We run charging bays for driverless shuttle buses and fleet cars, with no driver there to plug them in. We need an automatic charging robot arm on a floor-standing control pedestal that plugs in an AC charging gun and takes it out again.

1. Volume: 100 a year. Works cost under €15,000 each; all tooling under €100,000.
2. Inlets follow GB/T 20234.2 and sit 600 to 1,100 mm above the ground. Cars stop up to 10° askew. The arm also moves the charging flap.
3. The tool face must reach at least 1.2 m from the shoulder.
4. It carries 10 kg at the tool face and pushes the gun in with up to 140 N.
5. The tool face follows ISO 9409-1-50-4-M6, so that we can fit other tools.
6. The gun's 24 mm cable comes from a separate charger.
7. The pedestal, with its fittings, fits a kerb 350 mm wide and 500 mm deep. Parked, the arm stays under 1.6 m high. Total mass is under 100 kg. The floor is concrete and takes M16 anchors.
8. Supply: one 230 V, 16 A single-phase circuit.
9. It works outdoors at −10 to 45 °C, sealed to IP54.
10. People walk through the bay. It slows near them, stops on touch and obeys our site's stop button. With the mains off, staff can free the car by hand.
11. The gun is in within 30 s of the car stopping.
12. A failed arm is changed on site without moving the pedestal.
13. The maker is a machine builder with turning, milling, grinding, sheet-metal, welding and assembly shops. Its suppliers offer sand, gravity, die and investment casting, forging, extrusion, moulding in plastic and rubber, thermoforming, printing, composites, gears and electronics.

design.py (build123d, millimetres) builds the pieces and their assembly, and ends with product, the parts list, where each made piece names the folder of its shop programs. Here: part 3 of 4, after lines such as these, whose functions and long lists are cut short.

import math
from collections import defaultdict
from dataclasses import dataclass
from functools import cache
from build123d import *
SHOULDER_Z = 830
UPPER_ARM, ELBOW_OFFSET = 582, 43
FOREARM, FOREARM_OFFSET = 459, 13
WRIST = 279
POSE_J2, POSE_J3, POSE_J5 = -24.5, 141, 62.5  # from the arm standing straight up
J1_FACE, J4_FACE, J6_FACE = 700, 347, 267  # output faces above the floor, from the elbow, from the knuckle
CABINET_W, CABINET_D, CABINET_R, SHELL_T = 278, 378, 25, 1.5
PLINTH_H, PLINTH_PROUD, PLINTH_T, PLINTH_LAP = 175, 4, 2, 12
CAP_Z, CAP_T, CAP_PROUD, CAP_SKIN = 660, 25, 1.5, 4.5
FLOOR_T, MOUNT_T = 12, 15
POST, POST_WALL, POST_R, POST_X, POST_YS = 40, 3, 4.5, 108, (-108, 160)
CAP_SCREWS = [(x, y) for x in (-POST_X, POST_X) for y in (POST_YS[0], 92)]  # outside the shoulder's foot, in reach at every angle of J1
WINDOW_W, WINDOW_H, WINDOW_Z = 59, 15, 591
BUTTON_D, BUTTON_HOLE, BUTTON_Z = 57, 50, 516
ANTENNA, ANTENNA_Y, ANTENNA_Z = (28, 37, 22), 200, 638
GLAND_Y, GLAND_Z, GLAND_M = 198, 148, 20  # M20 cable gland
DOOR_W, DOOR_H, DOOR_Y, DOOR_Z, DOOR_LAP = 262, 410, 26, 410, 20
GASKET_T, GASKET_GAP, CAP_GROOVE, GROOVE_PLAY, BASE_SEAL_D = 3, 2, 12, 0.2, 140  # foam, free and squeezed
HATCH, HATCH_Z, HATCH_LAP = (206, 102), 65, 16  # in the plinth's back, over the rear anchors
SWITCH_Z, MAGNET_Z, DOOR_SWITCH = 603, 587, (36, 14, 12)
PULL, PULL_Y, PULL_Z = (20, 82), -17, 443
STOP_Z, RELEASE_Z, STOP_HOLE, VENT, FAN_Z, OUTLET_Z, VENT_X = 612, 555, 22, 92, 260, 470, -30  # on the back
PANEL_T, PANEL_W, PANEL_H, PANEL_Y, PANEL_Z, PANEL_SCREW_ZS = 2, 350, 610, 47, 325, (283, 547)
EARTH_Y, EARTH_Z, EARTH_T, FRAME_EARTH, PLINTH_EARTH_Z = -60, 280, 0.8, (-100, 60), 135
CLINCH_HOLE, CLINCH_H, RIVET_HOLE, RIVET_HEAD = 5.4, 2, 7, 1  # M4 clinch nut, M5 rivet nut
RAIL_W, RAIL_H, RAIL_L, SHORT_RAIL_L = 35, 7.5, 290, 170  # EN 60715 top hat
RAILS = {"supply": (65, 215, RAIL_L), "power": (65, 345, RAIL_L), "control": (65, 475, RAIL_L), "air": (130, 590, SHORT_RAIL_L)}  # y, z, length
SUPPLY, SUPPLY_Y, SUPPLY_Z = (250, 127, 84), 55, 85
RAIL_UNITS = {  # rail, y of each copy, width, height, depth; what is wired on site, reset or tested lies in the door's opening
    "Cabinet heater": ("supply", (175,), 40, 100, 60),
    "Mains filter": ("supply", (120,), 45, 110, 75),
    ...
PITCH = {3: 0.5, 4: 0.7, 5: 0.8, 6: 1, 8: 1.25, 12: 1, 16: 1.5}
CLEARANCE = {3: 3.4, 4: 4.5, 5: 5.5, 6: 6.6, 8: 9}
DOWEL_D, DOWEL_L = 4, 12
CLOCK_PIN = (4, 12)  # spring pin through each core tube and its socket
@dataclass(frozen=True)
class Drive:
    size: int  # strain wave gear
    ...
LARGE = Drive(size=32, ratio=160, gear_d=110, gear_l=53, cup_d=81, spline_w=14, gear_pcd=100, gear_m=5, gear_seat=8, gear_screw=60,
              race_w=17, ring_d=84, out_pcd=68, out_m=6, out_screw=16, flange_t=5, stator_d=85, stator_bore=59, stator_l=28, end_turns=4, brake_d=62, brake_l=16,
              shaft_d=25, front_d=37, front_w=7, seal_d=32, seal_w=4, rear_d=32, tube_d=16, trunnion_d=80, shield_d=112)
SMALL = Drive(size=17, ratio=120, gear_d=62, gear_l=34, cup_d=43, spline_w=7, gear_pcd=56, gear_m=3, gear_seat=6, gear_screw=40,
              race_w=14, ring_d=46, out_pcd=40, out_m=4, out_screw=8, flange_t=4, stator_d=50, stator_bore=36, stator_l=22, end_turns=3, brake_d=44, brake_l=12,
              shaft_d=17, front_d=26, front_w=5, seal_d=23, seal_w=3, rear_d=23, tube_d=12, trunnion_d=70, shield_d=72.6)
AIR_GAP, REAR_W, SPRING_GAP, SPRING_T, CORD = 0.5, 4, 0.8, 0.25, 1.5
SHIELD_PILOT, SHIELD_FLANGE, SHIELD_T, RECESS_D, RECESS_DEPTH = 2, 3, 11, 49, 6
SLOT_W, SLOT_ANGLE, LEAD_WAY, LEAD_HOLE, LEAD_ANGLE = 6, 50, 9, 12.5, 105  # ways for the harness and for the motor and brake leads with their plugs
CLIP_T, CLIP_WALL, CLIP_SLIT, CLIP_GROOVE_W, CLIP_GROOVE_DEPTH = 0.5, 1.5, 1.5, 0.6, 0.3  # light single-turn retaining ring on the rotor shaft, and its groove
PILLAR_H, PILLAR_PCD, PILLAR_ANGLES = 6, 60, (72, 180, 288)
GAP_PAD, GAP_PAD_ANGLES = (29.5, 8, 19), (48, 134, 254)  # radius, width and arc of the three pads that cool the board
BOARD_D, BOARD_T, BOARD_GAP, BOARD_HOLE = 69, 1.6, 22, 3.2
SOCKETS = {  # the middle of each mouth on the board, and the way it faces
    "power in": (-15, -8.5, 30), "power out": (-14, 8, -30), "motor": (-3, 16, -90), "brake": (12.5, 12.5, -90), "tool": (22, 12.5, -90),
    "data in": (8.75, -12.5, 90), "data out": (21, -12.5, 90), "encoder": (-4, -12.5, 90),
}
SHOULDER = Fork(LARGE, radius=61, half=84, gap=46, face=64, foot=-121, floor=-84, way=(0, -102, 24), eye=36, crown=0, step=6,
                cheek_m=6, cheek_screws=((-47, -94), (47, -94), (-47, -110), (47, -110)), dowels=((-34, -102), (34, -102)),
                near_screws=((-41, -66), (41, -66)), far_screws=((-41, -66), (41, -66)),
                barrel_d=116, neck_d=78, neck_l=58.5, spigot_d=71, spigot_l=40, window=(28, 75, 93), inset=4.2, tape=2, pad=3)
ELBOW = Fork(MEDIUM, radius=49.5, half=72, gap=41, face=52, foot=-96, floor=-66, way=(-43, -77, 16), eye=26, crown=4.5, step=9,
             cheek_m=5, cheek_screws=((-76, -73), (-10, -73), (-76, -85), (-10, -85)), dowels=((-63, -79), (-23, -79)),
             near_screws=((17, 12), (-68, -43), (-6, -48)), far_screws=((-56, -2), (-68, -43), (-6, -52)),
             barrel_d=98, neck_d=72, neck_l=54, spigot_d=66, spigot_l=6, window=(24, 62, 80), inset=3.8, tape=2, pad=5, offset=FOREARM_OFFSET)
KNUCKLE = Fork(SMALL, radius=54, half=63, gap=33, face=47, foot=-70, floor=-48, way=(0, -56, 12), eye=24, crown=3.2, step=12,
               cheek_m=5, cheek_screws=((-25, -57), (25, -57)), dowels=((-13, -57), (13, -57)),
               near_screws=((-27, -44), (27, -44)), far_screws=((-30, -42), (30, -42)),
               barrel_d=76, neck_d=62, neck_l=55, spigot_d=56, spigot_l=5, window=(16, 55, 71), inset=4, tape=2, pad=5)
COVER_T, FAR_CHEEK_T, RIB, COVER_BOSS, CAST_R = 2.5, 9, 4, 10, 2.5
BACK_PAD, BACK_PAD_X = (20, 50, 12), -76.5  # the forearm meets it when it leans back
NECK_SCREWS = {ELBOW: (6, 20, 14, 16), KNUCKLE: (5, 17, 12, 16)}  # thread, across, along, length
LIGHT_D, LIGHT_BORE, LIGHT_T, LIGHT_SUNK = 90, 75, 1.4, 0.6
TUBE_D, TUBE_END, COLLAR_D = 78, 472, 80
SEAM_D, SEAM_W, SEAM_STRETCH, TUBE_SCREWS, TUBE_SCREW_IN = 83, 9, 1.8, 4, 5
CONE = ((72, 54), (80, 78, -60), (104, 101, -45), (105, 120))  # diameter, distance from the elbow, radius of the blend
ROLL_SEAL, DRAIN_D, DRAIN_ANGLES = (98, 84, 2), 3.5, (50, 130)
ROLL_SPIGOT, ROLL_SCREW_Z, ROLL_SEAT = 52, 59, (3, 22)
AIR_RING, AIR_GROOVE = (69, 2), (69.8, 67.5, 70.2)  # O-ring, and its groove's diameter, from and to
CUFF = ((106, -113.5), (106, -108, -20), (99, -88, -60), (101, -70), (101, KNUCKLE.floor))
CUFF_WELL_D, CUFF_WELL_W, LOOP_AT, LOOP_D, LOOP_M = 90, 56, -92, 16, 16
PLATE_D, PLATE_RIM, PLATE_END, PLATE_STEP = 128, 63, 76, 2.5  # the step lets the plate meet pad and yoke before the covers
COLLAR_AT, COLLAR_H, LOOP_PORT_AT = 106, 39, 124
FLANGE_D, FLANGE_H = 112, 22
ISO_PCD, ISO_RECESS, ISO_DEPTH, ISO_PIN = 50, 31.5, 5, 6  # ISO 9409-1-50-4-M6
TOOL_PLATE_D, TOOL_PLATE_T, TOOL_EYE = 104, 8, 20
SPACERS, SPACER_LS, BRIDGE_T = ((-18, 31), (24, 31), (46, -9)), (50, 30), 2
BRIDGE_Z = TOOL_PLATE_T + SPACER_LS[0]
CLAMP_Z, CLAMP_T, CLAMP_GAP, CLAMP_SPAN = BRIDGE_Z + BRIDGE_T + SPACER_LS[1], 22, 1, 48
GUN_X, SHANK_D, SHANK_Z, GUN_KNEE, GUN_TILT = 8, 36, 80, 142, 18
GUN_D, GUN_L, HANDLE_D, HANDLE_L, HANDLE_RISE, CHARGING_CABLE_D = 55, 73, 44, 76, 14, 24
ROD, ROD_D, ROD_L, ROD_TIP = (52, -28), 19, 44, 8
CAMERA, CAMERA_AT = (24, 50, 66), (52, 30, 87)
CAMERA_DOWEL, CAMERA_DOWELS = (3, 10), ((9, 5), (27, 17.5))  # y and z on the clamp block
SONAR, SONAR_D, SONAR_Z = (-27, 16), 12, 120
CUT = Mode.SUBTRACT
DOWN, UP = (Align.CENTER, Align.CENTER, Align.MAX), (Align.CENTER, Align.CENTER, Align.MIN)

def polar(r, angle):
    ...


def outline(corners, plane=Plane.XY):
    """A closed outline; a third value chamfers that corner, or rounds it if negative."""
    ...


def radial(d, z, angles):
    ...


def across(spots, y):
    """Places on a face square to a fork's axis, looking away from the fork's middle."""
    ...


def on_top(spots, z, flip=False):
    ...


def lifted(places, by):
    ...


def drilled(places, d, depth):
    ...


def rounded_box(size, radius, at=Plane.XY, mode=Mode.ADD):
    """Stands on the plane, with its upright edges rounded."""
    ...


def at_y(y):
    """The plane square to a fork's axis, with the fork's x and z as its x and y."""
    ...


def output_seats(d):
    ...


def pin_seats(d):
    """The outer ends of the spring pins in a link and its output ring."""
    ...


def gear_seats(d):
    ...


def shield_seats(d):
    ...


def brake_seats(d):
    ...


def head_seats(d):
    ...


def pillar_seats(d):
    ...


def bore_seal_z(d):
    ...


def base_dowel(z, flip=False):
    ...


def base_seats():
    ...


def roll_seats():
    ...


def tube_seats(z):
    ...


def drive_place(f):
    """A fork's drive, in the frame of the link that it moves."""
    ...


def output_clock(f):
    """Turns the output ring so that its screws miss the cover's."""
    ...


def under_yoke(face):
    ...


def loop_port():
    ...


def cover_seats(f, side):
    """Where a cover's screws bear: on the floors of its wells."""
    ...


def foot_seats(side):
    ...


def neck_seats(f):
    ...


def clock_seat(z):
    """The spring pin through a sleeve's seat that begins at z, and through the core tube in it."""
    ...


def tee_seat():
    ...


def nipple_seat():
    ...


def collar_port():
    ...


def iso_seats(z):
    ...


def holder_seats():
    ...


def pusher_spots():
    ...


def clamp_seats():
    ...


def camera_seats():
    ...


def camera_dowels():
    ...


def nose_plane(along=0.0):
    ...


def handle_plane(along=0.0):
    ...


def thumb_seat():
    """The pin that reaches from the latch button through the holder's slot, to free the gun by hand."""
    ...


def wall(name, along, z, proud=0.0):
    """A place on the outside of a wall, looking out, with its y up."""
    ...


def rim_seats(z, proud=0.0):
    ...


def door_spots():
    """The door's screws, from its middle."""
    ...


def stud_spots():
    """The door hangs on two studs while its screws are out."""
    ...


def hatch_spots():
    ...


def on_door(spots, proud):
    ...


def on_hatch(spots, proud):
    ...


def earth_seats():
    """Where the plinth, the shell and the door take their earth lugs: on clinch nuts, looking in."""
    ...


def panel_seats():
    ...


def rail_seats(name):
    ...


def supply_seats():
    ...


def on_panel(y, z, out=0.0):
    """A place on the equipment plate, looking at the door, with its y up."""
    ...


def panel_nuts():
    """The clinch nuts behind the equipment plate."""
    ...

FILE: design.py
@cache
def make_rail(length):
    half = [(13.5, 0), (13.5, RAIL_H - 1), (RAIL_W / 2, RAIL_H - 1), (RAIL_W / 2, RAIL_H), (12.5, RAIL_H), (12.5, 1)]
    with BuildPart() as p:
        extrude(outline(half + [(-y, z) for y, z in half[::-1]], Plane.YZ), length / 2, both=True)
        drilled(on_top([(i * (length / 2 - 6), 0) for i in (-1, 1)], 1), CLEARANCE[4], 1)
    return p.part


@cache
def make_rail_unit(name):
    """A case that clips behind the rail's flanges, with a row of terminals above and below."""
    _, _, width, height, depth = RAIL_UNITS[name]
    half = [(RAIL_W / 2, RAIL_H), (RAIL_W / 2, RAIL_H - 1), (RAIL_W / 2 - 0.6, RAIL_H - 1), (RAIL_W / 2 + 0.6, 3), (height / 2, 3), (height / 2, depth - 14), (height / 2 - 16, depth - 14), (height / 2 - 16, depth)]
    with BuildPart() as p:
        extrude(outline(half + [(-y, z) for y, z in half[::-1]], Plane.YZ), width / 2, both=True)
        with Locations(Pos(0, 0, depth - 14)):
            with GridLocations(9, height - 16, int(width // 9), 2):
                Box(5, 6, 3, align=DOWN, mode=CUT)
    return p.part


@cache
def make_drive_supply():
    w, h, depth = SUPPLY
    with BuildPart() as p:
        Box(w, h, depth, align=UP)
        Box(w + 32, h - 16, 2, align=UP)
        with Locations(Pos(0, 0, depth)):
            with GridLocations(14, 0, 10, 1):
                Box(6, h - 50, 2, align=DOWN, mode=CUT)
        drilled([on_panel(SUPPLY_Y, SUPPLY_Z).inverse() * s for s in supply_seats()], CLEARANCE[4], 2)
    return p.part


@cache
def make_door_switch():
    with BuildPart() as p:
        rounded_box(DOOR_SWITCH, 2)
    return p.part


# ================================================================ Where each copy sits, what holds it, and when it goes in
AT_SHOULDER = Pos(0, 0, SHOULDER_Z)
AT_UPPER = AT_SHOULDER * Rot(0, POSE_J2, 0)
AT_ELBOW = AT_UPPER * Pos(ELBOW_OFFSET, 0, UPPER_ARM)
AT_FORE = AT_ELBOW * Rot(0, POSE_J3, 0)
AT_CORE = AT_FORE * Pos(-FOREARM_OFFSET, 0, 0)
AT_KNUCKLE = AT_CORE * Pos(0, 0, FOREARM)
AT_WRIST = AT_KNUCKLE * Rot(0, POSE_J5, 0)
AT_TOOL = AT_WRIST * Pos(0, 0, WRIST)
WORLD = Location()
EARTHS = {"Equipment plate": on_panel(EARTH_Y, EARTH_Z), "Mounting plate": on_top([FRAME_EARTH], CAP_Z - MOUNT_T, flip=True)[0],
          **{name: seat * Pos(0, 0, CLINCH_H) for name, seat in earth_seats().items()}}


@dataclass(frozen=True)
class Joint:
    name: str
    drive: Drive
    housed: str  # the body that holds the motor
    driven: str  # the body on the output ring
    at: Location  # of the housed parts
    out: Location  # of the output's parts
    limits: tuple  # from the arm standing straight up
    pose: float = 0


def fork_joint(name, f, yoke_body, yoke, barrel_body, barrel, limits, pose):
    return Joint(name, f.drive, barrel_body, yoke_body, barrel * drive_place(f) * Rot(0, 0, f.clock), yoke * drive_place(f) * output_clock(f), limits, pose)


J1 = Joint("base", LARGE, "pedestal", "shoulder", under_yoke(J1_FACE), under_yoke(J1_FACE), (-175, 175))
J2 = fork_joint("shoulder", SHOULDER, "shoulder", AT_SHOULDER, "upper arm", AT_UPPER, (-120, 120), POSE_J2)
J3 = fork_joint("elbow", ELBOW, "upper arm", AT_ELBOW, "forearm", AT_FORE, (-85, 155), POSE_J3)
J4 = Joint("forearm roll", SMALL, "forearm", "knuckle", AT_CORE * under_yoke(J4_FACE), AT_CORE * under_yoke(J4_FACE), (-175, 175))
J5 = fork_joint("wrist bend", KNUCKLE, "knuckle", AT_KNUCKLE, "wrist", AT_WRIST, (-95, 95), POSE_J5)
J6 = Joint("tool roll", SMALL, "wrist", "tool", AT_WRIST * under_yoke(J6_FACE), AT_WRIST * under_yoke(J6_FACE), (-175, 175))
JOINTS = (J1, J2, J3, J4, J5, J6)

places, bodies, joins, pieces, drive_parts = defaultdict(list), defaultdict(list), [], {}, {}
order, arm = [], []  # the steps of the whole, and of the arm, which is built and tested on a stand
SCREW_STANDARDS = {"Cap screw": "ISO4762", "Button screw": "ISO7380", "Countersunk screw": "ISO10642"}


def point(frame, *xyz):
    return [round(v, 3) for v in (frame * Pos(*xyz)).position]


def way(frame, *xyz):
    return [round(v, 5) for v in (frame * Pos(*xyz)).position - frame.position]


def place(piece, body, at):
    places[piece].append(at)
    bodies[body].append(f"{piece}-{len(places[piece])}")
    return bodies[body][-1]


def step(steps, names, frame, side=1, travel=80):
    """The copies come along the frame's z, from the given side."""
    steps.append({"put": names, "from": way(frame, 0, 0, side), "travel": travel})


def put(steps, piece, body, at, side=1, travel=80, **held):
    """One copy and its step; held names its joins, as glue=copy or press=copy."""
    name = place(piece, body, at)
    step(steps, [name], at, side, travel)
    joins.extend([name, other, how] for how, other in held.items())
    return name


def screw_name(kind, m, length):
    """Some screws that clamp less than their diameter are locked, and so are those of base and cap."""
    return f"{kind} M{m}x{length}" + " with thread lock" * ((m, length) in ((4, 8), (4, 10), (5, 12), (6, 12), (6, 16), (8, 25), (8, 40)))


def screws(steps, kind, m, length, body, frame, seats):
    piece, ways = screw_name(kind, m, length), defaultdict(list)
    pieces[piece] = {"bought": f"{SCREW_STANDARDS[kind]} M{m}x{length}", "finish": "blackened steel" if kind == "Cap screw" and (m > 3 or length > 8) else "stainless steel"}
    for seat in seats:
        ways[tuple(way(frame * seat, 0, 0, 1))].append(place(piece, body, frame * seat))
    steps += [{"put": names, "from": list(out), "travel": length + 40} for out, names in ways.items()]


def wound(steps, piece, body, at, base):
    """Self-adhesive tape."""
    name = place(piece, body, at)
    steps.append({"put": [name], "in_place": "wound"})
    joins.append([name, base, "glue"])


def group(steps, name):
    steps.append({"group": name, "steps": []})
    return steps[-1]["steps"]


def bearing(steps, name, at, inner_body, outer_body, side=1):
    rings = [place(f"{name} inner ring", inner_body, at), place(f"{name} outer ring", outer_body, at)]
    step(steps, rings, at, side)
    return rings


def build_drive(j, housing, housing_at):
    """A joint is built aside. Brake and rear bearing go on while an anvil still reaches the shaft's front end; then the gear from the front, and end shield, encoders and board from the rear."""
    d, at, n, body, rotor = j.drive, j.at, j.drive.size, j.housed, f"{j.name} rotor"
    z = lambda height, frame=at: frame * Pos(0, 0, height)
    steps = group(arm, f"{j.name} joint")
    case = put(steps, housing, body, housing_at)
    stator = put(steps, f"Motor {n} stator", body, at, -1, 120, glue=case)
    motor = group(steps, f"{j.name} motor")
    shaft = put(motor, f"Rotor shaft {n}", rotor, at)
    magnets = put(motor, f"Motor {n} rotor", rotor, at, -1, glue=shaft)
    inner, outer = bearing(motor, f"Front bearing {n}", z(d.front_z), rotor, body, -1)
    put(motor, f"Retaining ring {n}", rotor, z(d.front_z - CLIP_T), -1, snap=shaft)
    flange = put(motor, f"Motor flange {n}", body, at, -1, glue=outer)
    step(steps, [f"@{j.name} motor"], at, -1, 140)
    brake = [place(f"Brake {n} body", body, at), place(f"Brake {n} disc", rotor, at)]
    step(steps, brake, at)
    rear = bearing(steps, f"Rear bearing {n}", z(d.pilot_z), rotor, body)
    put(steps, f"Shaft seal {n}", body, z(d.gear_l - d.seal_w), -1, press=flange)
    put(steps, f"O-ring {n}", body, z(d.gear_l - 0.45 * CORD), -1)
    gear = [place(f"Reducer {n} circular spline", body, at), place(f"Reducer {n} flexspline", j.driven, j.out), place(f"Reducer {n} wave generator", rotor, at),
            place(f"Crossed roller {n} outer ring", body, at), place(f"Crossed roller {n} inner ring", j.driven, j.out), place(f"Bore seal {n}", rotor, z(bore_seal_z(d)))]
    step(steps, gear, at, -1)
    screws(steps, "Cap screw", d.gear_m, d.gear_screw, body, at, gear_seats(d))
    tube = put(steps, f"Wire tube {n}", j.driven, j.out, 1, 140, glue=gear[4])
    put(steps, f"Wave spring {n}", body, z(d.pilot_z + REAR_W))
    shield = put(steps, f"End shield {n}", body, at)
    screws(steps, "Cap screw", 3, 16, body, at, shield_seats(d))
    screws(steps, "Cap screw", 3, 8, body, at, brake_seats(d))
    put(steps, f"Motor encoder ring {n}", rotor, z(d.recess_z + 0.5), glue=shaft)
    put(steps, "Lead grommet", body, at * Pos(*polar(d.lead_r, LEAD_ANGLE), d.rear_z), press=shield)
    put(steps, f"Encoder head {n}", body, z(d.recess_z))
    screws(steps, "Cap screw", 3, 10, body, at, head_seats(d))
    put(steps, f"Output encoder ring {n}", j.driven, z(d.recess_z + 5.5, j.out), glue=tube)
    step(steps, [place("Board pillar", body, at * s) for s in pillar_seats(d)], at)
    for angle in GAP_PAD_ANGLES:
        put(steps, "Thermal pad", body, z(d.rear_z + SHIELD_T) * Rot(0, 0, angle), glue=shield)
    put(steps, "Drive board", body, z(d.board_z))
    screws(steps, "Button screw", 3, 6, body, at, lifted(pillar_seats(d), PILLAR_H + BOARD_T))
    joins.extend([*([part, shaft, "glue"] for part in (gear[2], brake[1])), *([part, shaft, "press"] for part in (inner, rear[0]))])
    drive_parts[j.name] = {"case": case, "shield": shield, "ring": gear[4], "by": [stator, magnets], "between": [gear[2], gear[1]]}
    return case


def fix_output(j):
    """Two spring pins and eight screws join a link to its drive's output ring."""
    d = j.drive
    pins = [place(f"Spring pin {d.out_m}x{d.pin_l}", j.driven, j.out * seat) for seat in lifted(pin_seats(d), -d.pin_l)]
    step(arm, pins, j.out, -1, 60)
    joins.extend([pin, drive_parts[j.name]["ring"], "press"] for pin in pins)
    screws(arm, "Cap screw", d.out_m, d.out_screw, j.driven, j.out, output_seats(d))


def build_fork(j, f, label, yoke, frame):
    """The barrel goes on to the near cheek; the far cheek follows with its bearing."""
    d, body, axis = f.drive, j.driven, frame * drive_place(f)
    pad = put(arm, f"{label} stop pad", body, frame * Pos(-ELBOW_OFFSET * (f is ELBOW), 0, f.floor), glue=yoke)
    if f is ELBOW:
        put(arm, "Elbow back pad", body, frame * Pos(BACK_PAD_X, 0, f.floor + f.pad), glue=pad)
    put(arm, f"{label} wiper", body, frame * at_y(-f.gap - 0.5).location, -1, glue=yoke)
    barrel = build_drive(j, f"{label} barrel", j.at * Rot(0, 0, -f.clock))
    step(arm, [f"@{j.name} joint"], axis, 1, 200)
    fix_output(j)
    for seat in across(f.dowels, f.gap):
        put(arm, "Cheek dowel", body, frame * seat * Pos(0, 0, -DOWEL_L / 2), press=yoke)
    steps, cheek_at = group(arm, f"{j.name} far cheek"), frame * at_y(f.gap + FAR_CHEEK_T).location
    cheek = put(steps, f"{label} far cheek", body, cheek_at)
    rings = bearing(steps, f"Trunnion bearing {d.trunnion_d}", axis * Pos(0, 0, f.face + f.gap), j.housed, body, -1)
    joins.extend([[rings[1], cheek, "glue"], [rings[0], drive_parts[j.name]["shield"], "press"]])
    step(arm, [f"@{j.name} far cheek"], axis)
    screws(arm, "Cap screw", f.cheek_m, 12, body, frame, across(f.cheek_screws, f.gap + 3))
    for tape, base in [("", yoke)] if f is SHOULDER else [(" near", yoke), (" far", cheek)]:
        wound(arm, f"{label}{tape} tape", body, frame, base)
    return barrel


def close_fork(steps, f, cover, body, frame):
    for side, word in ((-1, "near"), (1, "far")):
        name = place(cover.format(word), body, frame)
        steps.append({"put": [name], "from": way(frame, 0, side, 0), "travel": 130})
        screws(steps, "Cap screw", 3, 8, body, frame, cover_seats(f, side))
        if f is SHOULDER:
            screws(steps, "Button screw", 3, 8, body, frame, foot_seats(side))
            put(steps, "Light ring", body, frame * across([(0, 0)], side * (f.half - LIGHT_SUNK))[0], glue=name)


def earth_point(steps, name, kind, length):
    """A lock washer, a lug and a screw of their own."""
    pieces[screw := screw_name(kind, 4, length)] = {"bought": f"{SCREW_STANDARDS[kind]} M4x{length}", "finish": "stainless steel"}
    for k, piece in enumerate(("Earth lock washer", "Earth lug", screw)):
        put(steps, piece, "pedestal", EARTHS[name] * Pos(0, 0, k * EARTH_T))


def panel_unit(steps, piece, at, sheet):
    put(steps, piece, "pedestal", at)
    put(steps, f"{piece} nut", "pedestal", at * Pos(0, 0, -sheet - 5), -1, 50)


def build_electrics():
    steps, body, rails = group(order, "electrics"), "pedestal", {}
    panel = put(steps, "Equipment plate", body, on_panel(PANEL_Y, PANEL_Z, -PANEL_T))
    for seat in panel_nuts():
        put(steps, "Clinch nut", body, seat, press=panel)
    for name, (y, z, length) in RAILS.items():
        rails[name] = put(steps, f"Rail {length}", body, on_panel(y, z))
        screws(steps, "Button screw", 4, 6, body, WORLD, rail_seats(name))
    for name, (rail, ys, *_) in RAIL_UNITS.items():
        for y in ys:
            put(steps, name, body, on_panel(y, RAILS[rail][1]), 1, 140, snap=rails[rail])
    put(steps, "Drive supply", body, on_panel(SUPPLY_Y, SUPPLY_Z), 1, 140)
    screws(steps, "Button screw", 4, 6, body, WORLD, supply_seats())
    earth_point(steps, "Equipment plate", "Button screw", 6)
    order.append({"put": ["@electrics"], "path": [[-6, 0, 0], [0, 400, 0]]})
    screws(order, "Cap screw", 5, 12, body, WORLD, panel_seats())


def build_plinth():
    """Plinth and shell are fitted out on the bench, and lowered over the frame."""
    steps, body = group(order, "plinth"), "pedestal"
    plinth = put(steps, "Plinth", body, WORLD)
    for seat in [earth_seats()["Plinth"], *(s * Rot(180, 0, 0) for s in on_hatch(hatch_spots(), -PLINTH_T))]:
        put(steps, "Clinch nut", body, seat, press=plinth)
    earth_point(steps, "Plinth", "Cap screw", 5)
    panel_unit(steps, "Mains gland", wall("left", GLAND_Y, GLAND_Z, PLINTH_PROUD), PLINTH_T)
    step(order, ["@plinth"], WORLD, 1, 720)
    screws(order, "Button screw", 4, 10, body, WORLD, rim_seats(FLOOR_T / 2, PLINTH_PROUD))
    put(order, "Hatch gasket", body, wall("back", 0, HATCH_Z, PLINTH_PROUD), glue=plinth)
    for seat in on_hatch(hatch_spots(), 0):
        put(order, "Door spacer", body, seat)
    put(order, "Anchor hatch", body, wall("back", 0, HATCH_Z, PLINTH_PROUD + GASKET_GAP))
    screws(order, "Button screw", 4, 8, body, WORLD, on_hatch(hatch_spots(), GASKET_GAP + SHELL_T))


def build_shell():
    steps, body, window = group(order, "shell"), "pedestal", wall("front", 0, WINDOW_Z)
    shell = put(steps, "Shell", body, WORLD)
    for seat in [earth_seats()["Shell"], *(s * Rot(180, 0, 0) for s in on_door(door_spots(), -SHELL_T))]:
        put(steps, "Clinch nut", body, seat, press=shell)
    for seat in on_door(stud_spots(), -SHELL_T):
        put(steps, "Door stud", body, seat, -1, press=shell)
    earth_point(steps, "Shell", "Cap screw", 5)
    for piece, at in (("Start button", wall("front", 0, BUTTON_Z)), ("Stop button", wall("back", VENT_X, STOP_Z)), ("Release switch", wall("back", VENT_X, RELEASE_Z))):
        panel_unit(steps, piece, at, SHELL_T)
    pane = put(steps, "Sensor window", body, window, -1, glue=shell)
    put(steps, "Presence sensor", body, window * Pos(0, 0, -SHELL_T - 2), -1, glue=pane)
    put(steps, "Door switch", body, wall("left", DOOR_Y, SWITCH_Z, -SHELL_T) * Rot(180, 0, 0), glue=shell)
    wound(steps, "Plinth seal", body, Pos(0, 0, PLINTH_H - PLINTH_LAP + 2), shell)
    step(order, ["@shell"], WORLD, 1, 560)
    screws(order, "Button screw", 4, 10, body, WORLD, rim_seats(CAP_Z - MOUNT_T / 2))
    put(order, "Antenna", body, wall("left", ANTENNA_Y, ANTENNA_Z), glue=shell)
    put(order, "Filter fan", body, wall("back", VENT_X, FAN_Z), snap=shell)
    put(order, "Outlet filter", body, wall("back", VENT_X, OUTLET_Z), snap=shell)
    put(order, "Door gasket", body, wall("left", DOOR_Y, DOOR_Z), glue=shell)


def build_door():
    body, door_at = "pedestal", wall("left", DOOR_Y, DOOR_Z, GASKET_GAP)
    for seat in on_door(door_spots(), 0):
        put(order, "Door spacer", body, seat)
    steps = group(order, "door")
    door = put(steps, "Service door", body, door_at)
    put(steps, "Clinch nut", body, earth_seats()["Service door"], press=door)
    earth_point(steps, "Service door", "Cap screw", 5)
    put(steps, "Door magnet", body, wall("left", DOOR_Y, MAGNET_Z, GASKET_GAP) * Rot(180, 0, 0), glue=door)
    put(steps, "Door pull", body, wall("left", PULL_Y, PULL_Z, GASKET_GAP + SHELL_T), snap=door)
    step(order, ["@door"], door_at)
    screws(order, "Button screw", 4, 8, body, WORLD, on_door(door_spots(), GASKET_GAP + SHELL_T))

def build_pedestal():
    body = "pedestal"
    floor = put(order, "Floor plate", body, WORLD)
    posts = [put(order, "Post", body, Pos(x, y, FLOOR_T), weld=floor) for x in (POST_X, -POST_X) for y in POST_YS]
    top = put(order, "Mounting plate", body, Pos(0, 0, CAP_Z - MOUNT_T))
    joins.extend([top, post, "weld"] for post in posts)  # MAG fillet welds
    for k, seat in enumerate(lifted(panel_seats(), -PANEL_T - RIVET_HEAD)):
        put(order, "Rivet nut", body, seat, crimp=posts[k // 2])
    put(order, "Base dowel", body, base_dowel(CAP_Z - MOUNT_T + 3)[0], press=top)
    earth_point(order, "Mounting plate", "Button screw", 6)
    build_electrics()
    build_plinth()
    build_shell()
    put(order, "Cap gasket", body, Pos(0, 0, CAP_Z), glue=top)
    put(order, "Top cap", body, Pos(0, 0, CAP_Z))
    screws(order, "Countersunk screw", 8, 40, body, WORLD, on_top(CAP_SCREWS, CAP_Z + CAP_T))
    put(order, "Base seal", body, Pos(0, 0, CAP_Z + CAP_T - GASKET_GAP))


def mount_arm():
    """The arm comes and goes as one; its screws are reached through the yoke, under the shoulder's shells. If J1 has seized, it goes with the top cap."""
    order.append({"group": "arm", "steps": arm})
    step(order, ["@arm"], WORLD, 1, 140)
    bolts = []
    screws(bolts, "Cap screw", 8, 25, "pedestal", J1.at, base_seats())
    order.extend({"put": [name], "path": [[0, 0, 70], [0, math.copysign(120, (J1.at * seat).position.Y), 0]]} for name, seat in zip(bolts[0]["put"], base_seats()))
    close_fork(order, SHOULDER, "Shoulder {} shell", "shoulder", AT_SHOULDER)


def build_upper_arm():
    build_drive(J1, "Base housing", J1.at)
    step(arm, ["@base joint"], WORLD)
    yoke = put(arm, "Shoulder yoke", "shoulder", AT_SHOULDER)
    fix_output(J1)
    barrel, body = build_fork(J2, SHOULDER, "Shoulder", yoke, AT_SHOULDER), "upper arm"
    tube = put(arm, "Upper arm tube", body, AT_UPPER, glue=barrel)
    screws(arm, "Countersunk screw", 3, 10, body, AT_UPPER, tube_seats(SHOULDER.neck_l + TUBE_SCREW_IN))
    put(arm, "Seam ring", body, AT_UPPER * Pos(0, 0, SHOULDER.neck_l), 1, 440)
    upper_ring = put(arm, "Seam ring", body, AT_UPPER * Pos(0, 0, TUBE_END - SEAM_W))
    yoke = put(arm, "Elbow yoke", body, AT_ELBOW, glue=tube)
    screws(arm, "Countersunk screw", 3, 10, body, AT_UPPER, tube_seats(TUBE_END - TUBE_SCREW_IN))
    for entry in arm[-TUBE_SCREWS:]:
        entry["aside"] = {upper_ring: way(AT_UPPER, 0, 0, -2 * SEAM_W)}
    return yoke


def build_roll(j, frame):
    """A cartridge: with the sleeve's front end turned back and four screws out, it pulls from its tube."""
    case = build_drive(j, "Roll housing", j.at)
    put(arm[-1]["steps"], "Air ring", j.housed, j.at * Pos(0, 0, sum(AIR_GROOVE[1:]) / 2))
    step(arm, [f"@{j.name} joint"], frame, 1, 120)
    screws(arm, "Countersunk screw", 4, 10, j.housed, j.at, roll_seats())
    return case


def seal_roll(j, case):
    put(arm, "Roll seal", j.housed, j.at * Pos(0, 0, ROLL_SEAT[0] - ROLL_SEAL[2]), -1, glue=case)


def pin_core(body, frame, z, socket):
    put(arm, "Spring pin {}x{}".format(*CLOCK_PIN), body, frame * clock_seat(z)[0] * Pos(0, 0, -CLOCK_PIN[1] - 0.3), 1, 20, press=socket)


def fit_stem(steps, piece, body, at, frame, inward, tube):
    """An air fitting comes down the core tube, and is pushed out through its wall."""
    name = place(piece, body, at)
    steps.append({"put": [name], "path": [way(at, 0, 0, inward), way(frame, 0, 0, 140)]})
    joins.append([name, tube, "glue"])


def build_forearm(elbow_yoke):
    build_fork(J3, ELBOW, "Elbow", elbow_yoke, AT_ELBOW)
    body = "forearm"
    cone = put(arm, "Forearm cone", body, AT_CORE)
    screws(arm, "Cap screw", NECK_SCREWS[ELBOW][0], NECK_SCREWS[ELBOW][3], body, AT_CORE, neck_seats(ELBOW))
    tube = put(arm, "Forearm tube", body, AT_CORE, glue=cone)
    pin_core(body, AT_CORE, CONE[-1][1], cone)
    fit_stem(arm, "Air tee", body, AT_CORE * tee_seat(), AT_CORE, 20, tube)
    case = build_roll(J4, AT_CORE)
    joins.append([put(arm, "Forearm sleeve", body, AT_CORE * Pos(0, 0, CONE[-1][1]), 1, 250, glue=cone), case, "press"])
    seal_roll(J4, case)
    close_fork(arm, ELBOW, "Elbow {} cover", "upper arm", AT_ELBOW)


def build_wrist():
    yoke = put(arm, "Wrist yoke", "knuckle", AT_KNUCKLE)
    fix_output(J4)
    put(arm, "Loop gland", "knuckle", AT_KNUCKLE * loop_port())
    build_fork(J5, KNUCKLE, "Wrist", yoke, AT_KNUCKLE)
    body = "wrist"
    plate = put(arm, "Wrist plate", body, AT_WRIST)
    screws(arm, "Cap screw", NECK_SCREWS[KNUCKLE][0], NECK_SCREWS[KNUCKLE][3], body, AT_WRIST, neck_seats(KNUCKLE))
    tube = put(arm, "Wrist tube", body, AT_WRIST, glue=plate)
    pin_core(body, AT_WRIST, PLATE_END, plate)
    short = put(arm, "Short bellows", body, AT_WRIST * Pos(0, 0, PLATE_END), 1, 160, glue=plate)
    collar = put(arm, "Wrist collar", body, AT_WRIST, 1, 160, glue=tube)
    fit_stem(arm, "Air nipple", body, AT_WRIST * nipple_seat(), AT_WRIST, 20, tube)
    put(arm, "Collar gland", body, AT_WRIST * collar_port(), glue=collar)
    case = build_roll(J6, AT_WRIST)
    long = put(arm, "Long bellows", body, AT_WRIST * Pos(0, 0, COLLAR_AT + COLLAR_H), 1, 140, glue=collar)
    joins.extend([[short, collar, "glue"], [long, case, "press"]])
    seal_roll(J6, case)
    close_fork(arm, KNUCKLE, "Knuckle {} cover", "knuckle", AT_KNUCKLE)


def build_tool():
    body, z = "tool", lambda height, x=0, y=0: AT_TOOL * Pos(x, y, height)
    flange = put(arm, "Tool flange", body, AT_TOOL)
    fix_output(J6)
    put(arm, "Flange plug", body, AT_TOOL * radial(FLANGE_D - 1, -FLANGE_H + 4.5, [-90])[0])
    put(arm, "Flange dowel", body, z(-6, ISO_PCD / 2), press=flange)
    put(arm, "Tool plate", body, AT_TOOL)
    screws(arm, "Cap screw", 6, 16, body, AT_TOOL, iso_seats(TOOL_PLATE_T))
    step(arm, [place("Long spacer", body, z(TOOL_PLATE_T, *s)) for s in SPACERS], AT_TOOL)
    steps = group(arm, "latch pusher")
    put(steps, "Latch bridge", body, z(BRIDGE_Z))
    step(steps, [place("Latch pusher case", body, z(BRIDGE_Z, GUN_X)), place("Latch pusher rod", "latch pusher", z(BRIDGE_Z, GUN_X))], AT_TOOL, -1)
    screws(steps, "Button screw", 3, 6, body, AT_TOOL, on_top(pusher_spots(), BRIDGE_Z + BRIDGE_T))
    step(arm, ["@latch pusher"], AT_TOOL)
    step(arm, [place("Short spacer", body, z(BRIDGE_Z + BRIDGE_T, *s)) for s in SPACERS], AT_TOOL)
    block = put(arm, "Clamp block", body, z(CLAMP_Z))
    screws(arm, "Cap screw", 6, 25, body, z(CLAMP_Z), on_top(SPACERS, CLAMP_T - 7))
    put(arm, "Ultrasonic sensor", body, z(SONAR_Z, *SONAR))
    put(arm, "Sensor nut", body, z(CLAMP_Z + CLAMP_T, *SONAR) * Rot(0, 0, 30))
    cap = place("Clamp cap", body, z(CLAMP_Z))
    arm.append({"put": [cap], "from": way(AT_TOOL, 0, -1, 0), "travel": 60})
    screws(arm, "Cap screw", 5, 25, body, z(CLAMP_Z), clamp_seats())
    put(arm, "Holder cover", body, AT_TOOL, 1, 190)
    screws(arm, "Button screw", 3, 8, body, AT_TOOL, holder_seats())
    rod = put(arm, "Flap rod", body, z(CLAMP_Z + CLAMP_T, *ROD))
    put(arm, "Rod tip", body, z(CLAMP_Z + CLAMP_T + ROD_L, *ROD), glue=rod)
    for seat in lifted(camera_dowels(), -CAMERA_DOWEL[1] / 2):
        put(arm, "Camera dowel", body, z(CLAMP_Z) * seat, press=block)
    arm.append({"put": [place("Stereo camera", body, AT_TOOL * Pos(*CAMERA_AT))], "from": way(AT_TOOL, 1, 0, 0), "travel": 60})
    screws(arm, "Cap screw", 3, 25, body, z(CLAMP_Z), camera_seats())
    gun = z(0, GUN_X)
    parts = [place("Gun body", body, gun), place("Gun nose", body, gun * nose_plane(GUN_L).location), place("Gun relief", body, gun * handle_plane(HANDLE_L).location),
             place("Gun latch button", "latch button", gun), place("Gun latch", "latch", gun)]
    step(arm, parts, AT_TOOL)
    joins.extend([[parts[0], block, "clamp"], [parts[0], cap, "clamp"]])
    put(arm, "Thumb pin", "latch button", gun * thumb_seat())


def copies(piece, shape):
    return [at * shape for at in places[piece]]


POWER, SHOULDER_POWER, WRIST_POWER = (5, "red rubber"), (5, "brown rubber"), (4, "red rubber")  # 2 x 2.5, 2 x 2.5 and 2 x 1.5 mm2
DATA, AIR, VIDEO = (4, "#6a3d9a rubber"), (4, "blue plastic"), (3, "#1f8f9a rubber")
LANES = {POWER: -90, WRIST_POWER: -90, DATA: -18, AIR: 54, SHOULDER_POWER: 126, VIDEO: 198}  # angles round a wire tube
WRIST_LANES, LANE_R, WRIST_LANE_R = {WRIST_POWER: -90, DATA: 0, AIR: 90, VIDEO: 180}, 4, 3.1
ROWS = {POWER: -6.2, WRIST_POWER: -5.6, DATA: -1.5, VIDEO: 2.2, AIR: 6, SHOULDER_POWER: 10.6}  # side by side on a face
CORES = ((1.6, "red rubber"), (1.6, "blue rubber"))  # plus and minus of 24 V
SLACK = 40  # behind the boards of J1, J4 and J6 the leads make a free loop, which shares the twist
LOOP_POINTS = (("knuckle", (73, -17, 1112)), ("knuckle", (54, -72, 1057)), ("wrist", (80, -138, 1026)), ("wrist", (140, -168, 1029)), ("wrist", (197, -136, 1050)))  # 440 long: it keeps a radius of 3 diameters over the whole range of J5
cables = []


def straight(kind, corners):
    """Straight runs between corners of (body, point), with bends of three diameters' radius where there is room."""
    points = [Vector(p) for _, p in corners]
    runs = [b - a for a, b in zip(points, points[1:])]
    halves = [0, *(math.tan(math.radians(a.get_angle(b)) / 2) for a, b in zip(runs, runs[1:])), 0]
    entry = lambda body, at, along: [body, [round(v, 2) for v in at], [round(v, 4) for v in along.normalized()]]
    through = [entry(corners[0][0], points[0], runs[0])]
    for k in range(1, len(runs)):
        room = min(runs[i].length / max(halves[i] + halves[i + 1], 1e-6) for i in (k - 1, k))
        reach = max(min(3.2 * kind[0], room) * halves[k], 0)
        for at, along in ((points[k] - runs[k - 1].normalized() * reach, runs[k - 1]), (points[k] + runs[k].normalized() * reach, runs[k])):
            if (at - Vector(through[-1][1])).length > 0.5:
                through.append(entry(corners[k][0], at, along))
    if (points[-1] - Vector(through[-1][1])).length > 0.5:
        through.append(entry(corners[-1][0], points[-1], runs[-1]))
    return through


def hanging(corners, first, last):
    """A smooth curve through its points."""
    points = [Vector(p) for _, p in corners]
    ways = [Vector(first), *(c - a for a, c in zip(points, points[2:])), Vector(last)]
    return [[body, list(p), [round(v, 4) for v in w.normalized()]] for (body, p), w in zip(corners, ways)]


def lay(kind, through):
    cables.append({"d": kind[0], "finish": kind[1], "through": through})


def cable(kind, corners):
    lay(kind, straight(kind, corners))


def on(body, frame, *points):
    return [(body, point(frame, *p)) for p in points]


def socket(j, name, aside=0):
    """Where a lead's plug makes contact, inside the socket."""
    x, y, faces = SOCKETS[name]
    dx, dy = polar(9 if name.startswith(("power", "motor")) else 3, faces)
    return on(j.housed, j.at, (x - dx + aside, y - dy, j.drive.board_z + BOARD_T + 3))


def lane(j, kind):
    return polar(WRIST_LANE_R, WRIST_LANES[kind]) if j.drive is SMALL else polar(LANE_R, LANES[kind])


def over_board(j, kind, rise=0):
    return on(j.housed, j.at, (*lane(j, kind), j.drive.board_z + BOARD_T + 3 + rise))


def from_behind(j, kind):
    return on(j.housed, j.at, (*lane(j, kind), j.drive.board_z + SLACK))


def slack_loop(j, name, kind):
    """From a socket round to the wire tube's lane."""
    x, y, faces = SOCKETS[name]
    (dx, dy), wide, z = polar(7, faces), polar(28, math.degrees(math.atan2(y, x))), j.drive.board_z
    return socket(j, name) + on(j.housed, j.at, (x + dx, y + dy, z + BOARD_T + 3), (*wide, z + SLACK - 14), (*wide, z + SLACK)) + from_behind(j, kind)


def at_output(j, kind):
    """The leads lie loose in the wire tube, and are tied to the link beyond its mouth."""
    return on(j.driven, j.at, (*lane(j, kind), -j.drive.cheek_t / 2))


def up_the_cheek(j, f, frame, kind):
    (x, z, _), (a, b), out = f.way, lane(j, kind), -f.outer - 0.4 - kind[0] / 2
    eye = (frame.inverse() * j.at * Pos(a, b, 0)).position
    return on(j.driven, frame, (x + b, 0, z + a), (x + b, out, z + a), (x / 2 + ROWS[kind], out, z / 2), (eye.X, out, eye.Z))


def out_of_barrel(j, f, link, kind, rise=0):
    """From over the board down the end shield's slot, and out through the neck."""
    d, y = f.drive, ROWS[kind]
    x, low = math.sqrt(d.slot_r ** 2 - y ** 2), (f.window[1] + f.window[2]) / 2 - f.face
    return (on(j.housed, j.at, (x, y, d.board_z + BOARD_T + 3 + rise), (x, y, d.brake_z + (d.stator_d / 2 + RIB - x) * 0.6 + 3))
            + on(j.housed, link, (y, low + 1, f.barrel_d / 2 + 6), (y, low + 1, f.neck_l + f.spigot_l + 14)))


def terminal(name, column=0, row=1, copy=0):
    """A unit's terminal, and the corner in front of it."""
    if name == "Drive supply":
        at = on_panel(SUPPLY_Y, SUPPLY_Z, SUPPLY[2]) * Pos(100 * column, 40 * row, 0)
    else:
        rail, ys, _, height, depth = RAIL_UNITS[name]
        at = on_panel(ys[copy], RAILS[rail][1], depth - 14) * Pos(9 * column, row * (height / 2 - 8), 0)
    x, y, z = point(at, 0, 0, 0)
    return [("pedestal", [x, y, z]), ("pedestal", [-48 - 6 * (len(cables) % 5), y, z])]


def wire_pedestal():
    mains, bus, low, signal, earth = (6, "grey rubber"), (7, "red rubber"), (4.5, "grey rubber"), (2.5, "white rubber"), (3, "green and yellow rubber")
    fixed = lambda at, *points: on("pedestal", at, *points)
    link = lambda kind, a, b: cable(kind, terminal(*a) + terminal(*b)[::-1])
    gland = wall("left", GLAND_Y, GLAND_Z, PLINTH_PROUD)
    cord = (8, "black rubber")
    sheathed = straight(cord, fixed(WORLD, (-330, GLAND_Y + 120, 4), (-215, GLAND_Y, 4)) + fixed(gland, (0, 0, 45), (0, 0, -30)))
    for kind, reach, end in ((cord, 80, ("Mains breaker", 0.5, -1)), (earth, 70, ("Earth terminal", 1.5, -1))):  # the earth core leaves the cord inside the plinth
        lay(kind, sheathed + straight(kind, fixed(gland, (0, 0, -30), (0, 0, -reach)) + terminal(*end)[::-1])[1:])
    for kind, a, b in ((mains, ("Mains breaker", -0.5), ("Surge protector", 0.5)), (mains, ("Mains breaker", 0.5), ("Mains filter", -1)), (mains, ("Mains filter", 0, -1), ("Cabinet heater", 0.5, -1)),
                       (mains, ("Mains filter", -1, -1), ("Drive supply", -1)), (mains, ("Mains filter", 1, -1), ("Control supply", 0.5, -1)), (earth, ("Earth terminal", 0.5, -1), ("Mains filter", 2)),
                       (earth, ("Earth terminal", 1.5), ("Surge protector", -1.5)),
                       (bus, ("Drive supply", 1), ("Contactor", 0, -1, 1)), (bus, ("Contactor", 0, 1, 1), ("Contactor", 0, 1)), (bus, ("Contactor", 0, -1), ("Braking shunt", 0.5)),
                       (bus, ("Braking shunt", 0.5, -1), ("Drive breaker", 0.5, -1)), (low, ("Drive supply", 0.8), ("Backup battery", -1.5, -1)), (low, ("Backup battery", -1.5), ("Fuse block", -1, -1)),
                       (signal, ("Controller", 3, -1), ("Fuse block", 1)),
                       (VIDEO, ("Controller", 1, -1), ("Network switch", 1, -1)), (VIDEO, ("Network switch", -1), ("Input output module", 0.5)),
                       (low, ("Safety relay", 0.5), ("Contactor", -2)), (low, ("Safety relay", 1.5), ("Contactor", -2, 1, 1)), (low, ("Safety relay", 1.5, -1), ("Fuse block", 0, -1)),
                       (signal, ("Safety relay", -1.5), ("Controller", 2)), (signal, ("Safety relay", -0.5), ("Pressure switch", 0, -1)),
                       (AIR, ("Air pump", 0.5), ("Air valve", -0.5)), (AIR, ("Air valve", 0.5), ("Pressure switch", 1))):
        link(kind, a, b)
    for a, b in ((("Control supply", -0.5, 1), ("Terminal block", -1.5, -1)), (("Terminal block", -0.5, 1), ("Controller", -3, -1)),
                 (("Terminal block", 0.5, 1), ("Network switch", -1, -1)), (("Terminal block", 1.5, 1), ("Input output module", 0.5, -1)), (("Terminal block", -1.5, 1), ("Safety relay", -0.5, -1)),
                 (("Input output module", -0.5, 1), ("Air pump", 0.5, -1)), (("Input output module", 0.5, 1), ("Air valve", 0.5, -1))):
        for core, aside in zip(CORES, (-0.12, 0.12)):
            link(core, *((name, column + aside, row) for name, column, row in (a, b)))
    for name, (column, row) in zip(EARTHS, ((-1.5, -1), (0.5, 1), (-0.5, -1), (-0.5, 1), (-1.5, 1))):
        cable(earth, terminal("Earth terminal", column, row) + fixed(EARTHS[name], (0, 16, 130 if name == "Equipment plate" else 60), (0, 16, 3)))
    for kind, unit, at, depth in ((low, ("Safety relay", -1.5, -1), wall("back", VENT_X, STOP_Z), 40), (signal, ("Input output module", 0.5, -1), wall("front", 0, BUTTON_Z), 24),
                                  (low, ("Safety relay", 0.5, -1), wall("front", 0, WINDOW_Z), SHELL_T + 18), (low, ("Terminal block", 0.5, -1), wall("back", VENT_X, FAN_Z), 30),
                                  (low, ("Fuse block", 1, -1), wall("back", VENT_X, RELEASE_Z), 40)):
        end = point(at, 0, 0, -depth - 14)
        cable(kind, terminal(*unit) + fixed(WORLD, (-70, end[1], end[2])) + fixed(at, (0, 0, -depth - 14), (0, 0, -depth)))
    cable(signal, terminal("Safety relay", -0.5) + fixed(wall("left", DOOR_Y, SWITCH_Z), (0, 0, -50), (0, 0, -SHELL_T - DOOR_SWITCH[2])))
    cable(signal, terminal("Controller", -3) + fixed(wall("left", ANTENNA_Y, ANTENNA_Z), (0, -4, -70), (0, -4, 0)))


def wire_drive(j):
    """The leads of motor, brake and encoder head pass under the board, and come up in its middle to their sockets."""
    d, under, over = j.drive, j.drive.board_z - 2.5, j.drive.board_z + BOARD_T + 3
    motor, brake = polar(d.lead_r + 1, LEAD_ANGLE), polar(d.lead_r - 2.3, LEAD_ANGLE)
    for kind, name, (x0, y0), start, cores in (((2, "orange rubber"), "motor", motor, d.brake_z - 2, (-2.1, 0, 2.1)), ((1, "grey rubber"), "brake", brake, d.pilot_z, (-0.6, 0.6)),
                                               ((1.5, "white rubber"), "encoder", (SOCKETS["encoder"][0], -17), d.recess_z + 5, (0,))):
        x, y, _ = SOCKETS[name]
        for aside in cores:
            turn = (x + aside, math.copysign(5, y))
            cable(kind, on(j.housed, j.at, (x0 + aside, y0, start), (x0 + aside, y0, under), (*turn, under), (*turn, over)) + socket(j, name, aside))


def loop(aside=0):
    """The conduit from the knuckle round J5 to the wrist, or a line inside it."""
    gland, collar = AT_KNUCKLE * loop_port(), AT_WRIST * collar_port()
    between = [(body, [x, y, z + aside]) for body, (x, y, z) in LOOP_POINTS]
    return hanging(on("knuckle", gland, (0, aside, 8)) + between + on("wrist", collar, (aside, 0, 8)), way(gland, 0, 0, 1), way(collar, 0, 0, -1))


def wire_arm():
    under_base = lambda spot, *unit: terminal(*unit) + on("pedestal", J1.at, (-60, spot[1], LARGE.board_z + SLACK), (*spot, LARGE.board_z + SLACK))
    into_base = lambda kind, *unit: under_base(lane(J1, kind), *unit)
    feed_base = lambda spot, name, *unit: under_base(spot, *unit) + on("pedestal", J1.at, (*spot, LARGE.board_z + BOARD_T + 3)) + socket(J1, name)
    into = lambda j, kind, name: over_board(j, kind) + socket(j, f"{name} in")
    out_of = lambda j, kind, name: socket(j, f"{name} out") + over_board(j, kind)
    shoulder = lambda kind: at_output(J1, kind) + on("shoulder", J1.at, (*lane(J1, kind), J1_FACE - SHOULDER_Z - SHOULDER.way[1] - lane(J2, kind)[0])) + up_the_cheek(J2, SHOULDER, AT_SHOULDER, kind)[1:]
    upper_arm = lambda kind, rise=0: out_of_barrel(J2, SHOULDER, AT_UPPER, kind, rise) + on("upper arm", AT_UPPER, (lane(J3, kind)[1], 0, 220)) + up_the_cheek(J3, ELBOW, AT_ELBOW, kind)
    forearm = lambda kind, rise=0: out_of_barrel(J3, ELBOW, AT_CORE, kind, rise)
    to_elbow = lambda kind, rise, *unit: into_base(kind, *unit) + shoulder(kind) + over_board(J2, kind, rise) + upper_arm(kind, rise)
    cable(POWER, feed_base((-8, -5), "power in", "Drive breaker", -2))
    cable(SHOULDER_POWER, into_base(SHOULDER_POWER, "Drive breaker", 0) + shoulder(SHOULDER_POWER) + into(J2, SHOULDER_POWER, "power"))
    cable(POWER, to_elbow(POWER, 3, "Drive breaker", 2) + into(J3, POWER, "power"))
    cable(DATA, feed_base((SOCKETS["data in"][0], -6), "data in", "Fuse block"))
    cable(DATA, slack_loop(J1, "data out", DATA) + shoulder(DATA) + into(J2, DATA, "data"))
    cable(DATA, out_of(J2, DATA, "data") + upper_arm(DATA) + into(J3, DATA, "data"))
    for kind, name in ((WRIST_POWER, "power"), (DATA, "data")):
        cable(kind, out_of(J3, kind, name) + forearm(kind) + from_behind(J4, kind) + into(J4, kind, name))
        cable(kind, slack_loop(J4, f"{name} out", kind) + at_output(J4, kind) + up_the_cheek(J5, KNUCKLE, AT_KNUCKLE, kind) + into(J5, kind, name))
        cable(kind, out_of(J5, kind, name) + out_of_barrel(J5, KNUCKLE, AT_WRIST, kind) + from_behind(J6, kind) + into(J6, kind, name))
    to_forearm = lambda kind, *unit: to_elbow(kind, 6, *unit) + over_board(J3, kind, 5) + forearm(kind, 5)
    to_loop = lambda kind, y: at_output(J4, kind) + on("knuckle", AT_KNUCKLE, (lane(J4, kind)[0], -lane(J4, kind)[1], LOOP_AT), (CUFF[2][0] / 2 - 12, y, LOOP_AT), (CUFF[2][0] / 2 + 2, y, LOOP_AT))
    tee, nipple = AT_CORE * tee_seat(), AT_WRIST * nipple_seat()
    cable(AIR, to_forearm(AIR, "Pressure switch", -1) + on("forearm", tee, (45, 0, 10), (13, 0, 10)))
    lay(AIR, straight(AIR, on("forearm", tee, (-13, 0, 10), (-22, 0, 10)) + on("forearm", J4.at, (*lane(J4, AIR), SMALL.board_z + 12)) + to_loop(AIR, -2)) + loop(-2)
        + straight(AIR, on("wrist", AT_WRIST * collar_port(), (-2, 0, 0), (-2, 0, -30)) + on("wrist", nipple, (0, 0, 26), (0, 0, 3))))
    to_tool = lambda kind: at_output(J6, kind) + on("tool", AT_TOOL, (lane(J6, kind)[0], -lane(J6, kind)[1], 17))
    lay(VIDEO, straight(VIDEO, to_forearm(VIDEO, "Network switch", 1) + from_behind(J4, VIDEO) + to_loop(VIDEO, 2)) + loop(2)
        + straight(VIDEO, on("wrist", AT_WRIST * collar_port(), (2, 0, 0), (2, 0, -40)) + from_behind(J6, VIDEO) + to_tool(VIDEO)
                   + on("tool", AT_TOOL, (34, 10, 20), (36, 34, 40), (35, 36, 72), (CAMERA_AT[0] - CAMERA[0] / 2, 36, 76))))
    to_pusher = lambda y: [(GUN_X + 30, y, 17), (GUN_X + 30, y, 40), (GUN_X + 13, y, 40)]
    for kind, beside, end in ((CORES[0], WRIST_POWER, to_pusher(2)), (CORES[1], AIR, to_pusher(-2)), ((2, "white rubber"), DATA, [(*SONAR, 17), (*SONAR, SONAR_Z - 46)])):
        cable(kind, slack_loop(J6, "tool", beside) + to_tool(beside) + on("tool", AT_TOOL, *end))
    lamp, z = (1.5, "white rubber"), -(LIGHT_D + LIGHT_BORE) / 4
    near, skirt, way_z = -SHOULDER.outer - 1.5, SHOULDER.foot + 4, SHOULDER.way[1]
    cable(lamp, under_base((0, 0), "Input output module", -0.5) + on("shoulder", J1.at, (0, 0, 0))
          + on("shoulder", AT_SHOULDER, (0, 0, way_z), (0, near, way_z), (0, near, z), (0, LIGHT_SUNK - SHOULDER.half, z)))
    cable(lamp, on("shoulder", AT_SHOULDER, (0, LIGHT_SUNK - SHOULDER.half, z), (0, near, z), (20, near - 2, skirt), (59, near - 2, skirt), (76, -50, skirt), (72, 62, skirt), (0, 68, skirt), (0, 68, z), (0, SHOULDER.half - LIGHT_SUNK, z)))


def hang_cables():
    lay((LOOP_D, "black rubber"), loop())
    relief = AT_TOOL * Pos(GUN_X, 0, 0) * handle_plane(HANDLE_L + 8).location
    floor = CHARGING_CABLE_D / 2
    corners = (on("tool", relief, (0, 0, 0)) + on("tool", WORLD, (236, -172, 705), (276, -160, 560))
               + on("pedestal", WORLD, (330, -100, 330), (316, -30, 130), (268, 110, floor), (200, 250, floor), (0, 300, floor), (-200, 275, floor), (-400, 170, floor)))
    lay((CHARGING_CABLE_D, "black rubber"), hanging(corners, way(relief, 0, 0, 1), (-1, -0.3, 0)))


# ================================================================ Pieces
YEARLY = 100  # pilot use and first orders
WHITE, BLACK, ANODISED = "#ece9e1 paint", "#2b2926 paint", "#2b2926 anodised aluminium"


def made(material, finish, *names):
    for name in names:
        pieces[name] = {"folder": name.lower().replace(" ", "_"), "material": material, "finish": finish}


def bought(name, sold_as, material, finish, grams=None, threads=()):
    pieces[name] = {"bought": sold_as, "material": material, "finish": finish, **({"grams": grams} if grams else {}), **({"threads": list(threads)} if threads else {})}


def thread(male, m, place, length, pitch=None):
    return {"male": male, "d": m, "pitch": pitch or PITCH[m], "from": point(place, 0, 0, 0), "to": point(place, 0, 0, -length)}
